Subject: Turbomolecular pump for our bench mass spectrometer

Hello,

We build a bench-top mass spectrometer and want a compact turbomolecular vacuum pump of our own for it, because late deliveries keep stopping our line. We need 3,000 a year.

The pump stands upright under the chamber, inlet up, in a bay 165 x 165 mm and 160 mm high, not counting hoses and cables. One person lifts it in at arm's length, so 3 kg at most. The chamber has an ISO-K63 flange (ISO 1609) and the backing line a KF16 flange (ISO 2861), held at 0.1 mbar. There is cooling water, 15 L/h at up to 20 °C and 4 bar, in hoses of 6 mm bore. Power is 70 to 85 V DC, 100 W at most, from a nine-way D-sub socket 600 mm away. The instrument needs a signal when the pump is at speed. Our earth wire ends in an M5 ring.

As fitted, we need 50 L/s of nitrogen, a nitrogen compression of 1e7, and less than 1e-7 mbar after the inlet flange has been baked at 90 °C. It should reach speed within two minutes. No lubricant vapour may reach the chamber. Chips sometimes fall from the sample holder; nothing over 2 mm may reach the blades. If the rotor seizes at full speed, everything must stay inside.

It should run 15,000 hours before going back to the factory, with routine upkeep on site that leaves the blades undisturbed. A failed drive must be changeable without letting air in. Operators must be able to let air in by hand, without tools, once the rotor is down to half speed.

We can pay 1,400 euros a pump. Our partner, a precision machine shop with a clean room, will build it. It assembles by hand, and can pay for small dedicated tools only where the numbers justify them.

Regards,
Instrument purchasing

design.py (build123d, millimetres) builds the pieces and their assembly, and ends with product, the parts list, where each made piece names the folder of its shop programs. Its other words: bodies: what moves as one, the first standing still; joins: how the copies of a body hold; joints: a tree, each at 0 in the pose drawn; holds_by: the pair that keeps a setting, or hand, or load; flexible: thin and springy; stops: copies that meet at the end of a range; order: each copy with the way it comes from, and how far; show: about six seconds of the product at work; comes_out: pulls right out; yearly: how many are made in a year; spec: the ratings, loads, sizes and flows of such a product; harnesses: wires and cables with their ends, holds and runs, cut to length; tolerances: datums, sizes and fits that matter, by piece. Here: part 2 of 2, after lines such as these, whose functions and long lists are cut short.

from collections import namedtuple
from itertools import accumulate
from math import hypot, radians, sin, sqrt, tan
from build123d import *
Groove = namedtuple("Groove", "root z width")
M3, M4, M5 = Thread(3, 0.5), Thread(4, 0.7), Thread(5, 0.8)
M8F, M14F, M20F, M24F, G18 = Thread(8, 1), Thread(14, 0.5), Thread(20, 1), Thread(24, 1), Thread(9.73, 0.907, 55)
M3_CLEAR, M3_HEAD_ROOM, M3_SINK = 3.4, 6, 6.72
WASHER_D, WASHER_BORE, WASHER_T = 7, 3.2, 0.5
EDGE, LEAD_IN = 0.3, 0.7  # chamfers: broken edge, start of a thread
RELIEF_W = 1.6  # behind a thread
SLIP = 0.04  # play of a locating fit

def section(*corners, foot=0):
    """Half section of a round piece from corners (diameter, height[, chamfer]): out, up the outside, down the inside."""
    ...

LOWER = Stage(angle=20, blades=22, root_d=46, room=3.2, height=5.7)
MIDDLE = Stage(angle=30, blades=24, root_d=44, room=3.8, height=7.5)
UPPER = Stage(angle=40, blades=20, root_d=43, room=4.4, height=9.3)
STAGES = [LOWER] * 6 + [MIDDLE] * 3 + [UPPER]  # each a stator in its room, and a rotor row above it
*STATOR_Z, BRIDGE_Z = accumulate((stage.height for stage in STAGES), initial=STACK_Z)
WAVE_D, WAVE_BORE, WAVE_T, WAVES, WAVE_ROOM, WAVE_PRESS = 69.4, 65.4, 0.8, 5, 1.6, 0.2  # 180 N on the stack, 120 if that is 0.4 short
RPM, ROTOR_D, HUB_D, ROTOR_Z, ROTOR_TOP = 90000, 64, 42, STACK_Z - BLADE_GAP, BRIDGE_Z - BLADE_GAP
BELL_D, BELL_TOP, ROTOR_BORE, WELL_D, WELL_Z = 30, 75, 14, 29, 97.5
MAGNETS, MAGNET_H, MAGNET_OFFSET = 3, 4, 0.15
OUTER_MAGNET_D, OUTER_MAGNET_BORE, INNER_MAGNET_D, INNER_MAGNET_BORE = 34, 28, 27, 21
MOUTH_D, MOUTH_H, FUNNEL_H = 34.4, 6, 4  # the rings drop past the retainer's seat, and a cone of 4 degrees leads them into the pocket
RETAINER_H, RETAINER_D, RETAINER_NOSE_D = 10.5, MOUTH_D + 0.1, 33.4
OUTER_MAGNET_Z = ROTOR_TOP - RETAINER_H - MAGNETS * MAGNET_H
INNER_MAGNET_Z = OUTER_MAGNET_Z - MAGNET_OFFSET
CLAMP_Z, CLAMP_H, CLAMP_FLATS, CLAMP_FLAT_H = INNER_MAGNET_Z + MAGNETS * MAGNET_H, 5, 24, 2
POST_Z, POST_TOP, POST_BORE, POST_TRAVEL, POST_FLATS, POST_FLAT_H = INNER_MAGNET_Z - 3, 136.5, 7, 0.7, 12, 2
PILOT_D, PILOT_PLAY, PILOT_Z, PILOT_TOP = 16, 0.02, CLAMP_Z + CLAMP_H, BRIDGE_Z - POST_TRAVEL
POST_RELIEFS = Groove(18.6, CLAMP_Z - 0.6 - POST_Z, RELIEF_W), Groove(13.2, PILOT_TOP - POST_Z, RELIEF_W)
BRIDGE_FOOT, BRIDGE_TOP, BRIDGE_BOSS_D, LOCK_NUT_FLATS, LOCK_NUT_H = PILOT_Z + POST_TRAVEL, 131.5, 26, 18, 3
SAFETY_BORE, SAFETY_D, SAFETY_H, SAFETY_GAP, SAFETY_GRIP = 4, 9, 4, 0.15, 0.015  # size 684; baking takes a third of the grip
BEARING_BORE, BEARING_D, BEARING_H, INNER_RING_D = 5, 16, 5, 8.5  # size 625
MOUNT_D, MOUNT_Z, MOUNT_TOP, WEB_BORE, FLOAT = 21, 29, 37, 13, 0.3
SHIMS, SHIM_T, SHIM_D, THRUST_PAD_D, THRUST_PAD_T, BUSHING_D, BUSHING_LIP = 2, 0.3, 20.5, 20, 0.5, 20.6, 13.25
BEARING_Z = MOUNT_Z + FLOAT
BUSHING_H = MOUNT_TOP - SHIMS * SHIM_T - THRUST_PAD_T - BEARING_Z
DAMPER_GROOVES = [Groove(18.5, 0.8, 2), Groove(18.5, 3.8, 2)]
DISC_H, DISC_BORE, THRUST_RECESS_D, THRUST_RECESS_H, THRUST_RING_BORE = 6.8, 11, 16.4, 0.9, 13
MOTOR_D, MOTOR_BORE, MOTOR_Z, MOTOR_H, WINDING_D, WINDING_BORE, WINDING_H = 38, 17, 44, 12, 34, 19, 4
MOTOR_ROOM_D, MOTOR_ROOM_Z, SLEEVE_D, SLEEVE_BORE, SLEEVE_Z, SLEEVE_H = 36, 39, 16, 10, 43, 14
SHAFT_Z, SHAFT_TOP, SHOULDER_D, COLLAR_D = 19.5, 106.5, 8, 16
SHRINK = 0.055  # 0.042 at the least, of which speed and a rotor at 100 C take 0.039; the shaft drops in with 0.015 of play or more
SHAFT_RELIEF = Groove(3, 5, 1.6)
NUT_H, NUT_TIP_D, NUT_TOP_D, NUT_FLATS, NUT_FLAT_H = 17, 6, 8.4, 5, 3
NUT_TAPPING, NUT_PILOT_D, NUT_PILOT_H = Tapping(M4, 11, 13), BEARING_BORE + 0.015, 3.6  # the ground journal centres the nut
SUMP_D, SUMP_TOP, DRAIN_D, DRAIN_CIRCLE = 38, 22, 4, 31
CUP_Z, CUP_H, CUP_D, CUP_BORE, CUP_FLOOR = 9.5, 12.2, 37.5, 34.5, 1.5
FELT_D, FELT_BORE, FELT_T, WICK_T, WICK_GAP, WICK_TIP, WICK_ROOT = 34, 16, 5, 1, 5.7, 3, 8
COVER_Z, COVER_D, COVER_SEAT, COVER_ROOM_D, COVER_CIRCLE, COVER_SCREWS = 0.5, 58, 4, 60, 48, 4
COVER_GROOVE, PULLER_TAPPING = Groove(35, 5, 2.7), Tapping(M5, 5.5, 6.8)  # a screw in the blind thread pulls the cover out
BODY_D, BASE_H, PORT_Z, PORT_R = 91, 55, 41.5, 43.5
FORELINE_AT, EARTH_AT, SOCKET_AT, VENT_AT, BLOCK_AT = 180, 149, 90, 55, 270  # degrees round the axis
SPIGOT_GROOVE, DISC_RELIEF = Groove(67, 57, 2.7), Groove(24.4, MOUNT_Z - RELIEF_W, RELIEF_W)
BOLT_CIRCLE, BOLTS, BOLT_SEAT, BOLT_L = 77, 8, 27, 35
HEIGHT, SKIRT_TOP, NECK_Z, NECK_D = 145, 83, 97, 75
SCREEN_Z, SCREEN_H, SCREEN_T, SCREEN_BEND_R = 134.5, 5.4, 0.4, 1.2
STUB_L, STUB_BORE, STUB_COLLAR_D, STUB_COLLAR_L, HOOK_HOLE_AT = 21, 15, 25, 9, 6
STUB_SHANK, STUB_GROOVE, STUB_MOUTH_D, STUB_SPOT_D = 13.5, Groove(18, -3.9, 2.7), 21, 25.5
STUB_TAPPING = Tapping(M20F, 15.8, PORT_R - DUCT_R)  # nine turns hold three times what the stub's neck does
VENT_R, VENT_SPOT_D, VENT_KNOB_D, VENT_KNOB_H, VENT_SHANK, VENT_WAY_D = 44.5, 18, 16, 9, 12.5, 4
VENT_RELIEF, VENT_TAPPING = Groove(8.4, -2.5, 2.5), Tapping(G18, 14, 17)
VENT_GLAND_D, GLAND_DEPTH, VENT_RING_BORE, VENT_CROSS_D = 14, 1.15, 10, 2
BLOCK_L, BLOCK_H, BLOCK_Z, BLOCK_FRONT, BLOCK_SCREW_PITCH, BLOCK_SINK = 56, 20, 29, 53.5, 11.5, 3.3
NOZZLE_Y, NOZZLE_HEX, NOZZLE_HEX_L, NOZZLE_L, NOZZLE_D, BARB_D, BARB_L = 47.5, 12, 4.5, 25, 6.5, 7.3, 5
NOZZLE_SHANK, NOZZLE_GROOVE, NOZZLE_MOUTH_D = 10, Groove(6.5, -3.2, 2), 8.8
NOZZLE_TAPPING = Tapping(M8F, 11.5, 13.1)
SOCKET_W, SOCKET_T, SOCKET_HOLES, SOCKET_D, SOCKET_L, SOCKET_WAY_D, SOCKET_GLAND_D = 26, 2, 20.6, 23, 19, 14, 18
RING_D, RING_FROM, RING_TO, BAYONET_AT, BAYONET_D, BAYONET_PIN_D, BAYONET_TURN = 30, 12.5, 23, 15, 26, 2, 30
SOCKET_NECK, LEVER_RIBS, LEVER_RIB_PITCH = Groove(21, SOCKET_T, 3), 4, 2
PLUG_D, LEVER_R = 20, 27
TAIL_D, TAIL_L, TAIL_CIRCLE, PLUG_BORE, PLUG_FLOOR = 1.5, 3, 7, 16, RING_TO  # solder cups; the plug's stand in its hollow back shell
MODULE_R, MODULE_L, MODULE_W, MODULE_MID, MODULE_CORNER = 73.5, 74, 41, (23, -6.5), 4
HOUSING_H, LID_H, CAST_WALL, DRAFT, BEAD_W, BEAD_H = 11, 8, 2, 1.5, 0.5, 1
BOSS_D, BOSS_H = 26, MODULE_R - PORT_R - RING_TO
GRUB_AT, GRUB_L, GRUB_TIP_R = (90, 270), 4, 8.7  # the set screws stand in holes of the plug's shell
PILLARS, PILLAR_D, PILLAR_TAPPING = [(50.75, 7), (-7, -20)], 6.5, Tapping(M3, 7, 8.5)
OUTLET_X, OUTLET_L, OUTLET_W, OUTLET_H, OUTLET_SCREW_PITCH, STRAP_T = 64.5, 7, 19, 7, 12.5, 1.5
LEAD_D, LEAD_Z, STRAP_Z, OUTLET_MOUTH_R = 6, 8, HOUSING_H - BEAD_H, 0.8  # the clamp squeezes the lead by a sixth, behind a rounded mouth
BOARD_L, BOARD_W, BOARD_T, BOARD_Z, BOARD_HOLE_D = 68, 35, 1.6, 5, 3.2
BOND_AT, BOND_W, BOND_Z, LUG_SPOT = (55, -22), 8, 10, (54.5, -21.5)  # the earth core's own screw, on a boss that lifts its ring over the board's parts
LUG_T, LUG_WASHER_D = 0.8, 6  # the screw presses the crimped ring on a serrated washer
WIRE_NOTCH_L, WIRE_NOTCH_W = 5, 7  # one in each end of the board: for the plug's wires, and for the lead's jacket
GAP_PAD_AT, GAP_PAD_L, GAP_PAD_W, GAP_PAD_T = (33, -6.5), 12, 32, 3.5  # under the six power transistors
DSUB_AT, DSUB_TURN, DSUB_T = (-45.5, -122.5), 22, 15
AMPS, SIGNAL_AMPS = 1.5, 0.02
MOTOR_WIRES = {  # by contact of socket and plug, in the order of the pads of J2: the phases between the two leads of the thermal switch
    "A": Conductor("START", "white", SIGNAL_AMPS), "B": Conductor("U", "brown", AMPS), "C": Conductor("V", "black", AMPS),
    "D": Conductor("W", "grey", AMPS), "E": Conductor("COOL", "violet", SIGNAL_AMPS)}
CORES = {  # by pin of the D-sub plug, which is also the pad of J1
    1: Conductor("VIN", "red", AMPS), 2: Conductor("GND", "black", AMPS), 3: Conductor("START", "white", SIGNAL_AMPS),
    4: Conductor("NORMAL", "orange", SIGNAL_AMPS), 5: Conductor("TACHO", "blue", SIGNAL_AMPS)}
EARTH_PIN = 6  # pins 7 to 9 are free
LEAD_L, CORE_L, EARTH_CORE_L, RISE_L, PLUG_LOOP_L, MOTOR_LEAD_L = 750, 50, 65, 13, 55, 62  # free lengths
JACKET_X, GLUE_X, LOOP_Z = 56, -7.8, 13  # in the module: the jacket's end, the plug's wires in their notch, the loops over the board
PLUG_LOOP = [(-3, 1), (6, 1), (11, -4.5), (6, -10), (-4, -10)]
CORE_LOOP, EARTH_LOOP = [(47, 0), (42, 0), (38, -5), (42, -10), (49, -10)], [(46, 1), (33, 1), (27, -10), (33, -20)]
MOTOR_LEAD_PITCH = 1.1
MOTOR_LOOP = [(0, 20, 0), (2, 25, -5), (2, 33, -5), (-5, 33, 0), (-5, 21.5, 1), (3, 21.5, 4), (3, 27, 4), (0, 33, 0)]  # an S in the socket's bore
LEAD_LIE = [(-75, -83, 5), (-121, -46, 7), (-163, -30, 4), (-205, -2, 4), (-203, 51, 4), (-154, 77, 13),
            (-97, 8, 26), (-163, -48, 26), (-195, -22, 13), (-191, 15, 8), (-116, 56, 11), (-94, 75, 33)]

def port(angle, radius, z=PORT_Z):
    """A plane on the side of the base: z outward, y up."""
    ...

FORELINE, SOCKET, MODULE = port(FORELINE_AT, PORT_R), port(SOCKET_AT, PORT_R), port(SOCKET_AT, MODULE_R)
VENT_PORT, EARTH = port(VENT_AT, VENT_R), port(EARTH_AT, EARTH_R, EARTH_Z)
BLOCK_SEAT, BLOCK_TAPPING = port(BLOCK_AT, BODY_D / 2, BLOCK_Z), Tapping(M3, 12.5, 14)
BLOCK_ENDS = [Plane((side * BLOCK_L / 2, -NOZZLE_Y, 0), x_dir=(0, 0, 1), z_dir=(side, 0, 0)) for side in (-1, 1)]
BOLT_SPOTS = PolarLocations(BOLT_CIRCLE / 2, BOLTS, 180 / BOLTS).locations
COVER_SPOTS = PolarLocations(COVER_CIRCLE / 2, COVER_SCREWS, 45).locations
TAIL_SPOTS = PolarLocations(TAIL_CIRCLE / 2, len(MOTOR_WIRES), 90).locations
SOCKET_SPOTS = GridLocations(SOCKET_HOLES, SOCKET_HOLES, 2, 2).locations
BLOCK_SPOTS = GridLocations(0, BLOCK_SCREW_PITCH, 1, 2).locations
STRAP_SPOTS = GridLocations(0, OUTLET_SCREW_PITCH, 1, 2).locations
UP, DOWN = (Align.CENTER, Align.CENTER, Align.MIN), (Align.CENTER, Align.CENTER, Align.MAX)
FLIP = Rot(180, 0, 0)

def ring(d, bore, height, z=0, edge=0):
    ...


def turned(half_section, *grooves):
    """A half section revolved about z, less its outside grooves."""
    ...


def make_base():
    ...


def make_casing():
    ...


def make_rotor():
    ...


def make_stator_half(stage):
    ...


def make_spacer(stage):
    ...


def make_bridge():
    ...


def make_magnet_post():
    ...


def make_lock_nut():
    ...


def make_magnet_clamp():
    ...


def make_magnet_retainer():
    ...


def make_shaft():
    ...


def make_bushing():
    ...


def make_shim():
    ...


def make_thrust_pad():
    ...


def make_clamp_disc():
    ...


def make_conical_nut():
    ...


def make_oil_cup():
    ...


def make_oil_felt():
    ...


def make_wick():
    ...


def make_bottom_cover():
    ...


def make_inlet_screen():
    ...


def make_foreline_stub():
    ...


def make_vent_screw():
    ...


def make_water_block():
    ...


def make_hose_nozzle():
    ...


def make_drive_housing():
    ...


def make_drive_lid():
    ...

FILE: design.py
def make_cable_clamp():
    with BuildPart() as strap:
        with BuildSketch():
            RectangleRounded(OUTLET_L, OUTLET_W, 2)
            with Locations(STRAP_SPOTS):
                Circle(M3_CLEAR / 2, mode=Mode.SUBTRACT)
        extrude(amount=STRAP_T)
    return strap.part


def make_drive_board():
    with BuildPart() as board:
        with BuildSketch():
            with Locations(MODULE_MID):
                RectangleRounded(BOARD_L, BOARD_W, 1.5)
            with Locations(PILLARS):
                Circle(BOARD_HOLE_D / 2, mode=Mode.SUBTRACT)
            with Locations(BOND_AT):
                RectangleRounded(BOND_W + 1.4, BOND_W + 1.4, 2, mode=Mode.SUBTRACT)
            with Locations((MODULE_MID[0], 0)), GridLocations(BOARD_L, 0, 2, 1):
                RectangleRounded(2 * WIRE_NOTCH_L, WIRE_NOTCH_W, 2.5, mode=Mode.SUBTRACT)
        extrude(amount=BOARD_T)
    return board.part


# Bought parts
def make_o_ring(bore, cord):
    with BuildPart() as o_ring:
        Torus((bore + cord) / 2, cord / 2)
    return o_ring.part


def make_wave_spring():
    rise, steps = WAVE_ROOM + WAVE_PRESS - WAVE_T, 4 * WAVES
    heights = [0, rise / 2, rise, rise / 2] * WAVES
    rims = [Spline([Vector(d / 2, 0, z).rotate(Axis.Z, 360 * k / steps) for k, z in enumerate(heights)], periodic=True) for d in (WAVE_D, WAVE_BORE)]
    with BuildPart() as spring:
        add(Solid.extrude(Face.make_surface_from_curves(*[rim.edge() for rim in rims]), (0, 0, WAVE_T)))
    return spring.part


def make_screw(thread, length, head, key):
    """A socket screw; head: the corners of its section from the shank up."""
    top = head[-1][1]
    with BuildPart() as screw:
        add(turned(section((0, -length), (thread.d, -length, 0.35), *head, (0, top))))
        with BuildSketch(Plane.XY.offset(top)):
            RegularPolygon(key / 2, 6, major_radius=False)
        extrude(amount=-1.5, mode=Mode.SUBTRACT)
    return screw.part


def make_cap_screw(length):
    return make_screw(M3, length, [(M3.d, 0), (5.5, 0), (5.5, 3, EDGE)], 2.5)


def make_sunk_screw(length):
    return make_screw(M3, length, [(M3.d, (M3.d - M3_SINK) / 2), (M3_SINK, 0)], 2)


def make_button_screw(thread, length, key):
    with BuildPart() as screw:
        add(make_screw(thread, length, [(thread.d, 0), (1.9 * thread.d, 0), (1.9 * thread.d, 0.55 * thread.d)], key))
        fillet(screw.edges().filter_by(GeomType.CIRCLE).sort_by(Axis.Z)[-1], 0.5 * thread.d)
    return screw.part


def make_motor_stator():
    with BuildPart() as stator:
        add(ring(MOTOR_D, MOTOR_BORE, MOTOR_H, edge=EDGE))
        add(ring(WINDING_D, WINDING_BORE, MOTOR_H + 2 * WINDING_H, -WINDING_H))
    return stator.part


def make_socket():
    with BuildPart() as socket:
        with BuildSketch():
            RectangleRounded(SOCKET_W, SOCKET_W, 2.5)
            with Locations(SOCKET_SPOTS):
                Circle(1.6, mode=Mode.SUBTRACT)
        extrude(amount=SOCKET_T)
        add(turned(section((0, 0), (SOCKET_D, 0), (SOCKET_D, SOCKET_L), (0, SOCKET_L)), SOCKET_NECK))
        Cylinder(SOCKET_WAY_D / 2 - 0.1, SOCKET_T, align=DOWN)
        with Locations(TAIL_SPOTS):
            Cylinder(TAIL_D / 2, SOCKET_T + TAIL_L, align=DOWN)
        with Locations([port(angle, 0, BAYONET_AT) for angle in (90, 210, 330)]):
            Cylinder(BAYONET_PIN_D / 2, BAYONET_D / 2 - 0.2, align=UP)
    return socket.part


def make_bayonet_plug():
    back = RING_TO + BOSS_H + CAST_WALL
    with BuildPart() as plug:
        add(turned(section(
            (SOCKET_D + 0.1, RING_FROM), (RING_D, RING_FROM, 0.5), (RING_D, RING_TO, 0.5), (PLUG_D - SLIP, RING_TO), (PLUG_D - SLIP, back),
            (PLUG_BORE, back, 1), (PLUG_BORE, PLUG_FLOOR), (0, PLUG_FLOOR),
            (0, SOCKET_L), (SOCKET_D + 0.1, SOCKET_L)), Groove(RING_D - 2, RING_TO - 3, 0.6)))
        with Locations((0, 0, RING_TO)), PolarLocations(RING_D / 2, 60):
            Box(0.7, 0.7, 5, rotation=(0, 0, 45), mode=Mode.SUBTRACT)
        with BuildSketch(port(90, RING_D / 2 - 1, RING_FROM + 4)):  # locking lever
            SlotOverall(7, 5, rotation=90)
            Circle(1.5, mode=Mode.SUBTRACT)
        extrude(amount=LEVER_R - RING_D / 2 + 1)
        with Locations([(0, LEVER_R - 5, RING_FROM + z) for z in (0.5, 7.5)]), GridLocations(0, LEVER_RIB_PITCH, 1, LEVER_RIBS):
            Box(5, 0.8, 1.6, mode=Mode.SUBTRACT)
        add(ring(BAYONET_D, SOCKET_D, BAYONET_PIN_D, BAYONET_AT - BAYONET_PIN_D / 2), mode=Mode.SUBTRACT)
        with PolarLocations(SOCKET_D / 2, 3, 90 - BAYONET_TURN):
            Box(BAYONET_D - SOCKET_D, BAYONET_PIN_D + 0.6, BAYONET_AT, align=UP, mode=Mode.SUBTRACT)
        with Locations([port(angle, GRUB_TIP_R, RING_TO + BOSS_H / 2) for angle in GRUB_AT]):
            Cylinder(M3.d / 2 + 0.05, GRUB_L, align=UP, mode=Mode.SUBTRACT)
        with Locations((0, 0, PLUG_FLOOR)), Locations(TAIL_SPOTS):
            Cylinder(TAIL_D / 2, TAIL_L, align=UP)
    return plug.part


def make_gap_pad():
    with BuildPart() as pad:
        Box(GAP_PAD_L, GAP_PAD_W, GAP_PAD_T, align=UP)
    return pad.part


def make_dsub_plug():
    """DE-9 plug in a metal hood; the lead enters at the origin and the pins point to -y."""
    with BuildPart() as plug:
        with BuildSketch():
            Polygon((-8, -8), (-16, -25), (-16, -38), (16, -38), (16, -25), (8, -8), align=None)
        extrude(amount=DSUB_T / 2, both=True)
        chamfer(plug.edges(), 1)
        with Locations((0, -4.5)):  # cable clamp
            Box(17, 9, 10)
        with Locations((-5.5, -4, 5), (5.5, -4, 5), (-9, -24, DSUB_T / 2 - 1), (9, -24, DSUB_T / 2 - 1)):  # slotted screws
            Cylinder(2.3, 1.6, align=UP)
            with Locations((0, 0, 1.6)):
                Box(0.7, 5, 1, mode=Mode.SUBTRACT)
        with Locations((0, -21, DSUB_T / 2)), GridLocations(0, 4, 1, 3):  # grip ribs
            Box(9, 1.4, 1.2)
        with BuildSketch(Plane.XZ.offset(-4)), GridLocations(25, 0, 2, 1):  # locking screws
            Circle(2.7)
        extrude(amount=7)
        with BuildSketch(Plane.XZ), GridLocations(25, 0, 2, 1):
            Circle(2.2)
        extrude(amount=26)
        with BuildSketch(Plane.XZ.offset(38)) as shell:
            Trapezoid(17.5, 8.3, 80)
            fillet(shell.vertices(), 2)
            offset(amount=-0.5, mode=Mode.SUBTRACT)
            with Locations([(k * 2.77 / 2, 1.42 if k % 2 else -1.42) for k in range(-4, 5)]):
                Circle(0.5)
            with GridLocations(25, 0, 2, 1):
                Circle(1.4)
        extrude(amount=6)
    return plug.part


MODULE_AT = MODULE.location
LUG_AT = MODULE_AT * Pos(*LUG_SPOT, BOND_Z)
NOZZLES_AT = [Pos(Z=BLOCK_Z) * end.location for end in BLOCK_ENDS]
DSUB = Pos(*DSUB_AT, DSUB_T / 2) * Rot(Z=DSUB_TURN)

if __name__ == "__main__":
    halves = {stage: make_stator_half(stage) for stage in (LOWER, MIDDLE, UPPER)}
    places = {kind: [Pos(Z=z) * Rot(Z=90 * k) for k, z in enumerate(STATOR_Z) if STAGES[k] == kind] for kind in halves}
    stators = {kind: [place * Rot(Z=side) * halves[kind] for place in places[kind] for side in (0, 180)] for kind in halves}
    spacers = {kind: [place * make_spacer(kind) for place in places[kind]] for kind in halves}
    outer_magnet = ring(OUTER_MAGNET_D, OUTER_MAGNET_BORE, MAGNET_H, edge=EDGE)
    inner_magnet = ring(INNER_MAGNET_D, INNER_MAGNET_BORE, MAGNET_H, edge=EDGE)
    short_screw, set_screw = make_button_screw(M3, 8, 2), make_screw(M3, GRUB_L, [(M3.d, 0)], 1.5)
    washer = ring(WASHER_D, WASHER_BORE, WASHER_T)
    assembly = Compound(children=[
        Location() * make_base(),  # Base-1
        Pos(Z=BASE_H) * make_casing(),  # Casing-1
        Pos(Z=SPIGOT_GROOVE.z + SPIGOT_GROOVE.width / 2) * make_o_ring(SPIGOT_GROOVE.root, 2),  # Casing O-ring-1
        *[spot * Pos(Z=BOLT_SEAT) * FLIP * make_cap_screw(BOLT_L) for spot in BOLT_SPOTS],  # Casing screw
        Pos(Z=SCREEN_Z) * make_inlet_screen(),  # Inlet screen-1
        *stators[LOWER],  # Lower stator half
        *stators[MIDDLE],  # Middle stator half
        *stators[UPPER],  # Upper stator half
        *spacers[LOWER],  # Lower spacer
        *spacers[MIDDLE],  # Middle spacer
        *spacers[UPPER],  # Upper spacer
        Pos(Z=ROTOR_Z) * make_rotor(),  # Rotor-1
        Pos(Z=SHAFT_Z) * make_shaft(),  # Shaft-1
        *[Pos(Z=OUTER_MAGNET_Z + k * MAGNET_H) * outer_magnet for k in range(MAGNETS)],  # Rotating magnet
        Pos(Z=ROTOR_TOP - RETAINER_H) * make_magnet_retainer(),  # Magnet retainer-1
        Pos(Z=BRIDGE_FOOT) * Rot(Z=90) * make_bridge(),  # Bridge-1
        Pos(Z=BRIDGE_TOP) * make_wave_spring(),  # Wave spring-1
        Pos(Z=POST_Z) * make_magnet_post(),  # Magnet post-1
        Pos(Z=BRIDGE_TOP) * make_lock_nut(),  # Lock nut-1
        *[Pos(Z=INNER_MAGNET_Z + k * MAGNET_H) * inner_magnet for k in range(MAGNETS)],  # Fixed magnet
        Pos(Z=CLAMP_Z + CLAMP_H) * FLIP * make_magnet_clamp(),  # Magnet clamp-1
        Pos(Z=POST_Z) * ring(SAFETY_D, SAFETY_BORE, SAFETY_H, edge=0.2),  # Safety bearing-1
        Pos(Z=MOTOR_Z) * make_motor_stator(),  # Motor stator-1
        Pos(Z=SLEEVE_Z) * ring(SLEEVE_D, SLEEVE_BORE, SLEEVE_H, edge=EDGE),  # Motor magnet-1
        Pos(Z=BEARING_Z) * ring(BEARING_D, INNER_RING_D + 0.6, BEARING_H, edge=EDGE),  # Bearing outer ring-1
        Pos(Z=BEARING_Z) * ring(INNER_RING_D, BEARING_BORE, BEARING_H, edge=0.2),  # Bearing inner ring-1
        Pos(Z=BEARING_Z) * make_bushing(),  # Bushing-1
        *[Pos(Z=BEARING_Z + groove.z + groove.width / 2) * make_o_ring(groove.root, 1.5) for groove in DAMPER_GROOVES],  # Damper ring
        *[Pos(Z=MOUNT_TOP - (k + 1) * SHIM_T) * make_shim() for k in range(SHIMS)],  # Shim
        Pos(Z=BEARING_Z + BUSHING_H) * make_thrust_pad(),  # Thrust pad-1
        Pos(Z=BEARING_Z - (THRUST_RECESS_H + FLOAT) / 2) * make_o_ring(THRUST_RING_BORE, 1.5),  # Thrust damper ring-1
        Pos(Z=MOUNT_Z - DISC_H) * make_clamp_disc(),  # Clamp disc-1
        Pos(Z=BEARING_Z - NUT_H) * make_conical_nut(),  # Conical nut-1
        Pos(Z=CUP_Z) * make_oil_cup(),  # Oil cup-1
        *[Pos(Z=CUP_Z + CUP_FLOOR + z) * make_oil_felt() for z in (0, FELT_T + WICK_T)],  # Oil felt
        Pos(Z=CUP_Z + CUP_FLOOR + FELT_T) * make_wick(),  # Wick-1
        Pos(Z=COVER_Z) * make_bottom_cover(),  # Bottom cover-1
        Pos(Z=COVER_Z + COVER_GROOVE.z + COVER_GROOVE.width / 2) * make_o_ring(COVER_GROOVE.root, 2),  # Cover O-ring-1
        *[spot * Pos(Z=COVER_Z) * FLIP * make_sunk_screw(8) for spot in COVER_SPOTS],  # Cover screw
        FORELINE.location * make_foreline_stub(),  # Foreline stub-1
        FORELINE.location * Pos(Z=STUB_GROOVE.z + STUB_GROOVE.width / 2) * make_o_ring(STUB_GROOVE.root, 2),  # Stub O-ring-1
        VENT_PORT.location * make_vent_screw(),  # Vent screw-1
        VENT_PORT.location * Pos(Z=-GLAND_DEPTH / 2) * make_o_ring(VENT_RING_BORE, 1.5),  # Vent O-ring-1
        EARTH.location * make_button_screw(M5, 8, 3),  # Earth screw-1
        Pos(Z=BLOCK_Z) * make_water_block(),  # Water block-1
        *[port(BLOCK_AT, BLOCK_FRONT - BLOCK_SINK, BLOCK_Z).location * spot * make_cap_screw(16) for spot in BLOCK_SPOTS],  # Block screw
        *[place * make_hose_nozzle() for place in NOZZLES_AT],  # Hose nozzle
        *[place * Pos(Z=NOZZLE_GROOVE.z + NOZZLE_GROOVE.width / 2) * make_o_ring(NOZZLE_GROOVE.root, 1.5) for place in NOZZLES_AT],  # Nozzle O-ring
        SOCKET.location * make_socket(),  # Socket-1
        SOCKET.location * Pos(Z=-GLAND_DEPTH / 2) * make_o_ring(SOCKET_WAY_D, 1.5),  # Socket O-ring-1
        *[SOCKET.location * spot * Pos(Z=SOCKET_T) * short_screw for spot in SOCKET_SPOTS],  # Socket screw
        SOCKET.location * make_bayonet_plug(),  # Bayonet plug-1
        MODULE_AT * make_drive_housing(),  # Drive housing-1
        *[MODULE_AT * port(angle, GRUB_TIP_R + GRUB_L, -BOSS_H / 2).location * set_screw for angle in GRUB_AT],  # Set screw
        MODULE_AT * Pos(*GAP_PAD_AT, CAST_WALL) * make_gap_pad(),  # Thermal pad-1
        MODULE_AT * Pos(Z=BOARD_Z) * make_drive_board(),  # Drive board-1
        *[MODULE_AT * Pos(*spot, BOARD_Z + BOARD_T) * washer for spot in PILLARS],  # Board washer
        LUG_AT * ring(LUG_WASHER_D, WASHER_BORE, WASHER_T),  # Lug washer-1
        LUG_AT * Pos(Z=WASHER_T + LUG_T) * short_screw,  # Lug screw-1
        MODULE_AT * Pos(Z=HOUSING_H) * make_drive_lid(),  # Drive lid-1
        *[MODULE_AT * Pos(*spot, HOUSING_H + LID_H) * make_sunk_screw(20) for spot in PILLARS],  # Lid screw
        MODULE_AT * Pos(OUTLET_X, 0, STRAP_Z) * make_cable_clamp(),  # Cable clamp-1
        *[MODULE_AT * Pos(OUTLET_X, 0, STRAP_Z + STRAP_T) * spot * washer for spot in STRAP_SPOTS],  # Clamp washer
        *[MODULE_AT * Pos(OUTLET_X, 0, STRAP_Z + STRAP_T + WASHER_T) * spot * short_screw for spot in STRAP_SPOTS],  # Clamp screw
        DSUB * make_dsub_plug(),  # D-sub plug-1
    ])


def made(name, material, finish, *threads, **more):
    more |= {"threads": threads} if threads else {}
    return {name: {"folder": name.lower().replace(" ", "_"), "material": material, "finish": finish, **more}}


def thread(size, male, start, end, place=Plane.XY):
    return {"male": male, "d": size.d, "pitch": size.pitch, "from": place.offset(start).origin, "to": place.offset(end).origin}


def o_ring(bore, cord):
    return {"bought": f"ORING {bore}x{cord}", "material": "rubber FKM", "finish": "black rubber"}


def stainless(standard):
    return {"bought": standard, "material": "stainless steel 304", "finish": "stainless steel"}


def copies(name, count):
    return [f"{name}-{k + 1}" for k in range(count)]


def put(what, way=None, travel=30, **how):
    return {"put": [what] if isinstance(what, str) else what, **({"from": way, "travel": travel} if way else {}), **how}


def group(name, *steps):
    return {"group": name, "steps": steps}


def stack_steps():
    """Two stator halves from opposite sides, then a spacer from above; each split lies square to the last."""
    for k, stage in enumerate(STAGES):
        name, before = {LOWER: "Lower", MIDDLE: "Middle", UPPER: "Upper"}[stage], STAGES[:k].count(stage)
        for side in (0, 1):
            yield put(f"{name} stator half-{2 * before + side + 1}", Vector(0, 1).rotate(Axis.Z, 90 * k + 180 * side), 40)
        yield put(f"{name} spacer-{before + 1}", ABOVE, 70)


ABOVE, BELOW, BEHIND = (0, 0, 1), (0, 0, -1), (0, 1, 0)
AL, SS = "aluminium 6061-T6", "stainless steel 304"
MAIN_BEARING = {"bought": "hybrid ball bearing 625, 5 x 16 x 5, P4, open, Si3N4 balls, polyimide cage, 120,000 rpm in oil", "finish": "steel"}


def in_module(*point):
    return MODULE.from_local_coords(point)


def over_board(loop):
    return [in_module(*spot, LOOP_Z) for spot in loop]


def solder_cups(copy, z, out):
    """The back of the socket or the plug; each joint is washed free of flux and covered with PVDF shrink sleeve."""
    pins = {pin: (SOCKET.offset(z).location * spot).position for pin, spot in zip(MOTOR_WIRES, TAIL_SPOTS)}
    return {"on": copy, "by": "solder", "at": SOCKET.offset(z).origin, "out": out, "pins": pins, "amps": 5}


def motor_wires(cups, row):
    return [[w.net, f"{cups}.{pin}", f"{row}.{k}", f"AWG24 PTFE 600 V {w.colour}", w.amps] for k, (pin, w) in enumerate(MOTOR_WIRES.items(), 1)]


# In the fore-vacuum. The stator's own leads are soldered with the socket held clear of the base, then looped into the socket's bore,
# where the winding shuts them off from the shaft
MOTOR_LEADS = {
    "name": "Motor leads", "after": "Motor stator-1",
    "ends": {"stator": {"on": "Motor stator-1", "by": "lead", "at": port(SOCKET_AT, WINDING_D / 2).origin, "out": BEHIND,
                        "row": SOCKET.x_dir, "pitch": MOTOR_LEAD_PITCH},
             "socket": solder_cups("Socket-1", -SOCKET_T - TAIL_L, -SOCKET.z_dir)},
    "runs": [{"via": ["stator", MOTOR_LEAD_L, *[(x, y, PORT_Z + z) for x, y, z in MOTOR_LOOP], "socket"], "dressed": True}],
    "wires": motor_wires("socket", "stator")}

# Soldered to the plug on the bench, and to the board while that is held over the housing. The slack is drawn up through the notch,
# clear of the pillars, and neutral-cure silicone holds it off the notch's edge
PLUG_WIRES = {
    "name": "Plug wires", "after": "Bayonet plug-1",
    "ends": {"plug": solder_cups("Bayonet plug-1", PLUG_FLOOR + TAIL_L, BEHIND), "J2": {"board": "Drive board-1", "ref": "J2", "out": BEHIND}},
    "holds": {"notch": {"by": "glue", "on": "Drive board-1", "at": in_module(GLUE_X, 0, BOARD_Z + BOARD_T / 2), "along": BEHIND, "after": "Drive board-1"}},
    "runs": [["plug", RISE_L, "notch"], {"via": ["notch", PLUG_LOOP_L, *over_board(PLUG_LOOP), "J2"], "cover": "twisted"}],
    "wires": motor_wires("plug", "J2")}

# The lead comes ready-made, its braid clamped in the D-sub's hood; at the module the braid is folded back over the jacket, under the clamp.
# The earth core has the most slack, so it is the last to part
INWARD, CLAMP_AT = -MODULE.x_dir, in_module(OUTLET_X, 0, LEAD_Z)

LEAD = Spline(DSUB.position, *LEAD_LIE, CLAMP_AT, tangents=(Plane(DSUB).y_dir, INWARD), tangent_scalars=(1, 1))
SUPPLY_LEAD = {
    "name": "Supply lead", "after": "Drive board-1",
    "ends": {"host": {"on": "D-sub plug-1", "drawn": "D-sub plug-1", "by": "D-sub 9", "at": DSUB.position, "out": Plane(DSUB).y_dir},
             "jacket": {"by": "strip", "at": in_module(JACKET_X, 0, LEAD_Z), "along": INWARD},
             "J1": {"board": "Drive board-1", "ref": "J1", "out": BEHIND},
             "earth": {"on": "Lug screw-1", "by": "ring M3", "at": in_module(*LUG_SPOT, BOND_Z + WASHER_T), "out": INWARD, "row": BEHIND}},
    "holds": {"clamp": {"by": "Cable clamp-1", "at": CLAMP_AT, "along": INWARD, "after": "Cable clamp-1"}},
    "runs": [{"via": ["host", LEAD_L, *[LEAD @ (k / 40) for k in range(1, 40)], "clamp", OUTLET_X - JACKET_X, "jacket"], "dressed": True},
             ["jacket", CORE_L, *over_board(CORE_LOOP), "J1"], ["jacket", EARTH_CORE_L, *over_board(EARTH_LOOP), "earth"]],
    "cables": [{"kind": "6x0.25 screened cable 300 V", "d": LEAD_D, "from": "host", "to": "jacket", "amps": AMPS}],
    "wires": [*[[core.net, f"jacket.{pin}", f"J1.{pin}", f"0.25 mm2 {core.colour}", core.amps] for pin, core in CORES.items()],
              ["PE", f"jacket.{EARTH_PIN}", "earth.1", "0.25 mm2 green-yellow"]]}

product = {
    "name": "Compact turbomolecular pump",
    "yearly": 3000,
    "pieces": {
        **made("Base", AL, "black anodised aluminium", thread(M24F, False, SUMP_TOP, DISC_RELIEF.z),
               thread(M20F, False, STUB_GROOVE.z, -STUB_TAPPING.depth, FORELINE), thread(G18, False, -GLAND_DEPTH, -VENT_TAPPING.depth, VENT_PORT)),
        **made("Casing", AL, "aluminium"),
        **made("Inlet screen", SS, "stainless steel", flexible=True),  # its fingers
        **made("Lower stator half", "aluminium 5052-H32", "aluminium"),
        **made("Middle stator half", "aluminium 5052-H32", "aluminium"),
        **made("Upper stator half", "aluminium 5052-H32", "aluminium"),
        **made("Lower spacer", AL, "aluminium"),
        **made("Middle spacer", AL, "aluminium"),
        **made("Upper spacer", AL, "aluminium"),
        **made("Rotor", "aluminium 7075-T6", "aluminium"),
        **made("Shaft", "stainless steel 420", "stainless steel", thread(M4, True, 0, SHAFT_RELIEF.z)),
        **made("Magnet retainer", "aluminium 7075-T6", "aluminium"),
        **made("Bridge", AL, "aluminium", thread(M14F, False, BRIDGE_Z - BRIDGE_FOOT, BRIDGE_TOP - BRIDGE_FOOT)),
        **made("Magnet post", SS, "stainless steel", thread(M20F, True, POST_RELIEFS[0].z + RELIEF_W, PILOT_Z - POST_Z),
               thread(M14F, True, POST_RELIEFS[1].z + RELIEF_W, POST_TOP - POST_Z)),
        **made("Lock nut", AL, "aluminium", thread(M14F, False, 0, LOCK_NUT_H)),
        **made("Magnet clamp", AL, "aluminium", thread(M20F, False, 0, CLAMP_H)),
        **made("Bushing", SS, "stainless steel"),
        **made("Shim", SS, "stainless steel"),  # the middle one of a graded set
        **made("Thrust pad", "rubber FKM", "black rubber"),
        **made("Clamp disc", SS, "stainless steel", thread(M24F, True, 0, DISC_H)),
        **made("Conical nut", SS, "stainless steel", thread(M4, False, NUT_H - NUT_PILOT_H, NUT_H - NUT_TAPPING.depth)),
        **made("Oil cup", AL, "aluminium"),
        **made("Oil felt", "felt", "white felt"),  # soaked in degassed vacuum oil of 5 mm2/s at 100 C, like the wick
        **made("Wick", "felt", "white felt"),
        **made("Bottom cover", AL, "black anodised aluminium"),
        **made("Foreline stub", SS, "stainless steel", thread(M20F, True, -STUB_SHANK, STUB_GROOVE.z)),
        **made("Vent screw", SS, "stainless steel", thread(G18, True, -VENT_SHANK, VENT_RELIEF.z)),
        **made("Water block", "brass C360", "nickel", *[thread(M8F, False, NOZZLE_GROOVE.z, -NOZZLE_TAPPING.depth, end) for end in BLOCK_ENDS]),
        **made("Hose nozzle", "brass C360", "nickel", thread(M8F, True, -NOZZLE_SHANK, NOZZLE_GROOVE.z)),
        **made("Drive housing", "zinc", "zinc"),
        **made("Drive lid", "zinc", "zinc"),
        **made("Cable clamp", SS, "stainless steel"),
        **made("Drive board", "FR4", "green plastic"),
        "Rotating magnet": {"bought": "NdFeB N35EH ring magnet 34 x 28 x 4, ground and graded", "material": "magnet NdFeB", "finish": "steel", "grams": 8.7},
        "Fixed magnet": {"bought": "NdFeB N35EH ring magnet 27 x 21 x 4", "material": "magnet NdFeB", "finish": "steel", "grams": 6.7},
        "Motor stator": {"bought": "frameless brushless motor stator, potted, 38 x 20, 70 V 80 W at 90,000 rpm, PTFE leads", "finish": "copper", "grams": 85},  # holds a 90 C thermal switch
        "Motor magnet": {"bought": "sleeved two-pole SmCo magnet 16 x 10 x 14", "finish": "steel", "grams": 14},
        "Safety bearing": {"bought": "dry hybrid ball bearing 684, 4 x 9 x 4, P5, C5, no lubricant", "finish": "stainless steel"},
        "Bearing outer ring": MAIN_BEARING,
        "Bearing inner ring": MAIN_BEARING,
        "Wave spring": {"bought": "wave spring washer 69.4 x 65.4 x 0.8, 5 waves, free height 2.8, 150 N/mm",
                        "material": "stainless spring steel 301", "finish": "stainless steel", "flexible": True},
        "Socket": {"bought": "hermetic bayonet socket, shell 12, keyed, 5 pins 5 A 250 V, solder cups", "material": SS, "finish": "nickel", "grams": 30},
        "Bayonet plug": {"bought": "bayonet plug with locking ring, shell 12, keyed, 5 contacts 5 A 250 V, solder cups", "finish": "zinc", "grams": 25},
        "D-sub plug": {"bought": "D-sub DE-9 plug, 5 A 250 V, with metal hood and screened lead", "finish": "nickel", "grams": 40},
        "Thermal pad": {"bought": "thermal gap pad 12 x 32 x 3.5", "material": "silicone", "finish": "grey rubber", "grams": 3},
        "Casing O-ring": o_ring(SPIGOT_GROOVE.root, 2),
        "Cover O-ring": o_ring(COVER_GROOVE.root, 2),
        "Stub O-ring": o_ring(STUB_GROOVE.root, 2),
        "Vent O-ring": o_ring(VENT_RING_BORE, 1.5),
        "Socket O-ring": o_ring(SOCKET_WAY_D, 1.5),
        "Nozzle O-ring": o_ring(NOZZLE_GROOVE.root, 1.5),
        "Damper ring": o_ring(DAMPER_GROOVES[0].root, 1.5),
        "Thrust damper ring": o_ring(THRUST_RING_BORE, 1.5),
        "Casing screw": {"bought": f"ISO4762 M3x{BOLT_L} 12.9", "finish": "blackened steel"},
        "Block screw": {"bought": "ISO4762 M3x16", "finish": "blackened steel"},
        "Cover screw": stainless("ISO10642 M3x8"),
        "Lid screw": stainless("ISO10642 M3x20"),
        "Socket screw": stainless("ISO7380 M3x8"),
        "Clamp screw": stainless("ISO7380 M3x8"),
        "Lug screw": stainless("ISO7380 M3x8"),
        "Lug washer": stainless("serrated lock washer DIN 6798 A 3.2"),
        "Board washer": stainless("DIN137 M3"),
        "Clamp washer": stainless("DIN137 M3"),
        "Earth screw": stainless("ISO7380 M5x8"),
        "Set screw": stainless(f"ISO4026 M3x{GRUB_L}"),
    },
    "bodies": {
        "frame": ["Base-1"],
        "rotor": ["Rotor-1", "Shaft-1", "Motor magnet-1", "Magnet retainer-1", "Bearing inner ring-1", "Conical nut-1", *copies("Rotating magnet", MAGNETS)],
        "vent screw": ["Vent screw-1"],
    },
    "joins": [
        # In one heat of 20 minutes at 160 C: the shaft, from liquid nitrogen, and the retainer are shrunk in;
        # the rings are still 0.055 tight, and a guided mandrel pushes them down the cone with 1.5 kN each
        *[[piece, "Rotor-1", "press"] for piece in ("Shaft-1", *copies("Rotating magnet", MAGNETS), "Magnet retainer-1")],
        ["Safety bearing-1", "Magnet post-1", "press"],
        ["Magnet clamp-1", "Magnet post-1", "glue"],  # run down until the rings touch, and locked with vacuum epoxy
        ["Motor magnet-1", "Shaft-1", "glue"], ["Motor stator-1", "Base-1", "glue"],
        ["Inlet screen-1", "Casing-1", "press"],
        ["Bayonet plug-1", "Socket-1", "snap"],  # a keyed bayonet, whose ring turns into a detent
        ["Thermal pad-1", "Drive housing-1", "glue"],  # its own tack, and the board's squeeze
    ],
    "tolerances": {  # the fits that must stay tight at speed and when hot
        "Rotor": {"features": [{"at": [0, 0, (BELL_TOP + WELL_Z) / 2 - ROTOR_Z], "d": ROTOR_BORE, "size": "H5"}]},
        "Shaft": {"features": [{"at": [0, 0, (BELL_TOP + WELL_Z) / 2 - SHAFT_Z], "d": ROTOR_BORE + SHRINK, "size": [-0.005, 0]}]},
        "Magnet retainer": {"features": [{"at": [0, 0, RETAINER_H - MOUTH_H / 2], "d": RETAINER_D, "size": "h7"}]},
        "Magnet post": {"features": [{"at": [0, 0, SAFETY_H / 2], "d": SAFETY_D - SAFETY_GRIP, "size": [-0.007, 0.003]}]},
    },
    "joints": [
        # The motor's field drives the rotor and the magnets carry its upper end, both without touching
        {"name": "spin", "type": "hinge", "on": "frame", "moves": "rotor", "at": [0, 0, BEARING_Z + BEARING_H / 2], "axis": BELOW},
        {"name": "vent", "type": "screw", "on": "frame", "moves": "vent screw", "at": VENT_PORT.origin, "axis": VENT_PORT.z_dir,
         "pitch": G18.pitch, "range": [0, 13 * 360], "comes_out": True, "holds_by": ["Vent O-ring-1", "Vent screw-1"]},
    ],
    "stops": [{"joint": "vent", "at": 0, "between": ["Vent screw-1", "Base-1"]}],
    "harnesses": [MOTOR_LEADS, PLUG_WIRES, SUPPLY_LEAD],
    "order": [  # O-rings that are "opened" are stretched over their seats
        put("Base-1"), put("Motor stator-1", ABOVE),
        put("Socket O-ring-1", BEHIND), put("Socket-1", BEHIND), put(copies("Socket screw", 4), BEHIND),
        group("foreline", put("Foreline stub-1"), put("Stub O-ring-1", in_place="opened")), put("@foreline", FORELINE.z_dir),
        put("Vent O-ring-1", VENT_PORT.z_dir), put("Vent screw-1", VENT_PORT.z_dir),
        *[put(shim, BELOW, 40) for shim in copies("Shim", SHIMS)], put("Thrust pad-1", BELOW, 40),
        group("mount", put("Bushing-1"), put(copies("Damper ring", 2), in_place="opened"), put(["Bearing outer ring-1", "Bearing inner ring-1"], BELOW)),
        put("@mount", BELOW, 40),
        group("disc", put("Clamp disc-1"), put("Thrust damper ring-1", ABOVE)), put("@disc", BELOW, 40),
        # This group is balanced in two planes, and trimmed at speed in the pump, on the retainer and the conical nut
        group("rotor", put("Rotor-1"), put("Shaft-1", BELOW, 50), *[put(magnet, ABOVE) for magnet in copies("Rotating magnet", MAGNETS)],
              put("Magnet retainer-1", ABOVE), put("Motor magnet-1", BELOW, 40)),
        put("@rotor", ABOVE, 45), put("Conical nut-1", BELOW), put("Casing O-ring-1", in_place="opened"),
        *stack_steps(),
        group("post", put("Magnet post-1"), put("Safety bearing-1", BELOW),
              *[put(magnet, ABOVE, 40) for magnet in copies("Fixed magnet", MAGNETS)], put("Magnet clamp-1", ABOVE)),
        group("bridge", put("Bridge-1"), put("@post", BELOW), put("Lock nut-1", ABOVE)),
        put("@bridge", ABOVE), put("Wave spring-1", ABOVE), put("Casing-1", ABOVE, 80), put(copies("Casing screw", BOLTS), BELOW, 65),
        group("cartridge", put("Oil cup-1"), put("Oil felt-1", ABOVE), put("Wick-1", ABOVE), put("Oil felt-2", ABOVE)), put("@cartridge", BELOW),
        group("cover", put("Bottom cover-1"), put("Cover O-ring-1", in_place="opened")), put("@cover", BELOW),
        put(copies("Cover screw", COVER_SCREWS), BELOW), put("Inlet screen-1", ABOVE), put("Earth screw-1", EARTH.z_dir),
        *[group(f"nozzle {k}", put(f"Hose nozzle-{k}"), put(f"Nozzle O-ring-{k}", in_place="opened")) for k in (1, 2)],
        put("Water block-1", BLOCK_SEAT.z_dir), put(copies("Block screw", 2), BLOCK_SEAT.z_dir),
        *[put(f"@nozzle {k + 1}", end.z_dir) for k, end in enumerate(BLOCK_ENDS)],
        group("drive", put("Drive housing-1"), put("Bayonet plug-1", -MODULE.z_dir), put("Set screw-1", ABOVE), put("Set screw-2", BELOW),
              put("Thermal pad-1", BEHIND), put("Drive board-1", BEHIND),
              put("D-sub plug-1", ABOVE),  # its cores are soldered to the board on the bench, and the lead drops into its bed with the board
              put("Lug washer-1", BEHIND), put("Lug screw-1", BEHIND),
              put("Cable clamp-1", BEHIND), put(copies("Clamp washer", 2), BEHIND), put(copies("Clamp screw", 2), BEHIND),
              put(copies("Board washer", 2), BEHIND), put("Drive lid-1", BEHIND), put(copies("Lid screw", 2), BEHIND)),
        put("@drive", BEHIND, turn={"at": SOCKET.origin, "axis": BEHIND, "angle": BAYONET_TURN}),  # only the plug's ring turns
    ],
    "show": [{"move": {"spin": 1440}, "seconds": 4, "steady": True}, {"move": {"vent": 720, "spin": 1620}, "seconds": 1.5},
             {"move": {"vent": 0}, "seconds": 1}],
    "spec": {
        "mates": [["Casing-1", "ISO-K63 flange", [0, 0, HEIGHT], ABOVE], ["Foreline stub-1", "KF16 flange", FORELINE.offset(STUB_L).origin, FORELINE.z_dir]],
        "vacuum": ["Casing-1", "Base-1", "Bottom cover-1", "Foreline stub-1"], "wetted": ["Water block-1", *copies("Hose nozzle", 2)],
        "mbar": 1e-8, "bake_c": 100, "rpm": RPM, "volts": 70, "watts": 80, "grams": 2350, "size": [None, None, HEIGHT],
        "loads": [{"in": "Water block-1", "bar": 5}],
        "flows": [
            {"of": "water", "bar": 5, "bore": 3, "in": (NOZZLES_AT[0] * Pos(Z=NOZZLE_L - 1)).position, "out": (NOZZLES_AT[1] * Pos(Z=NOZZLE_L - 1)).position},
            {"of": "air", "bar": 1, "in": [0, 0, HEIGHT - 1], "out": FORELINE.offset(STUB_L - 1).origin},
        ],
    },
}
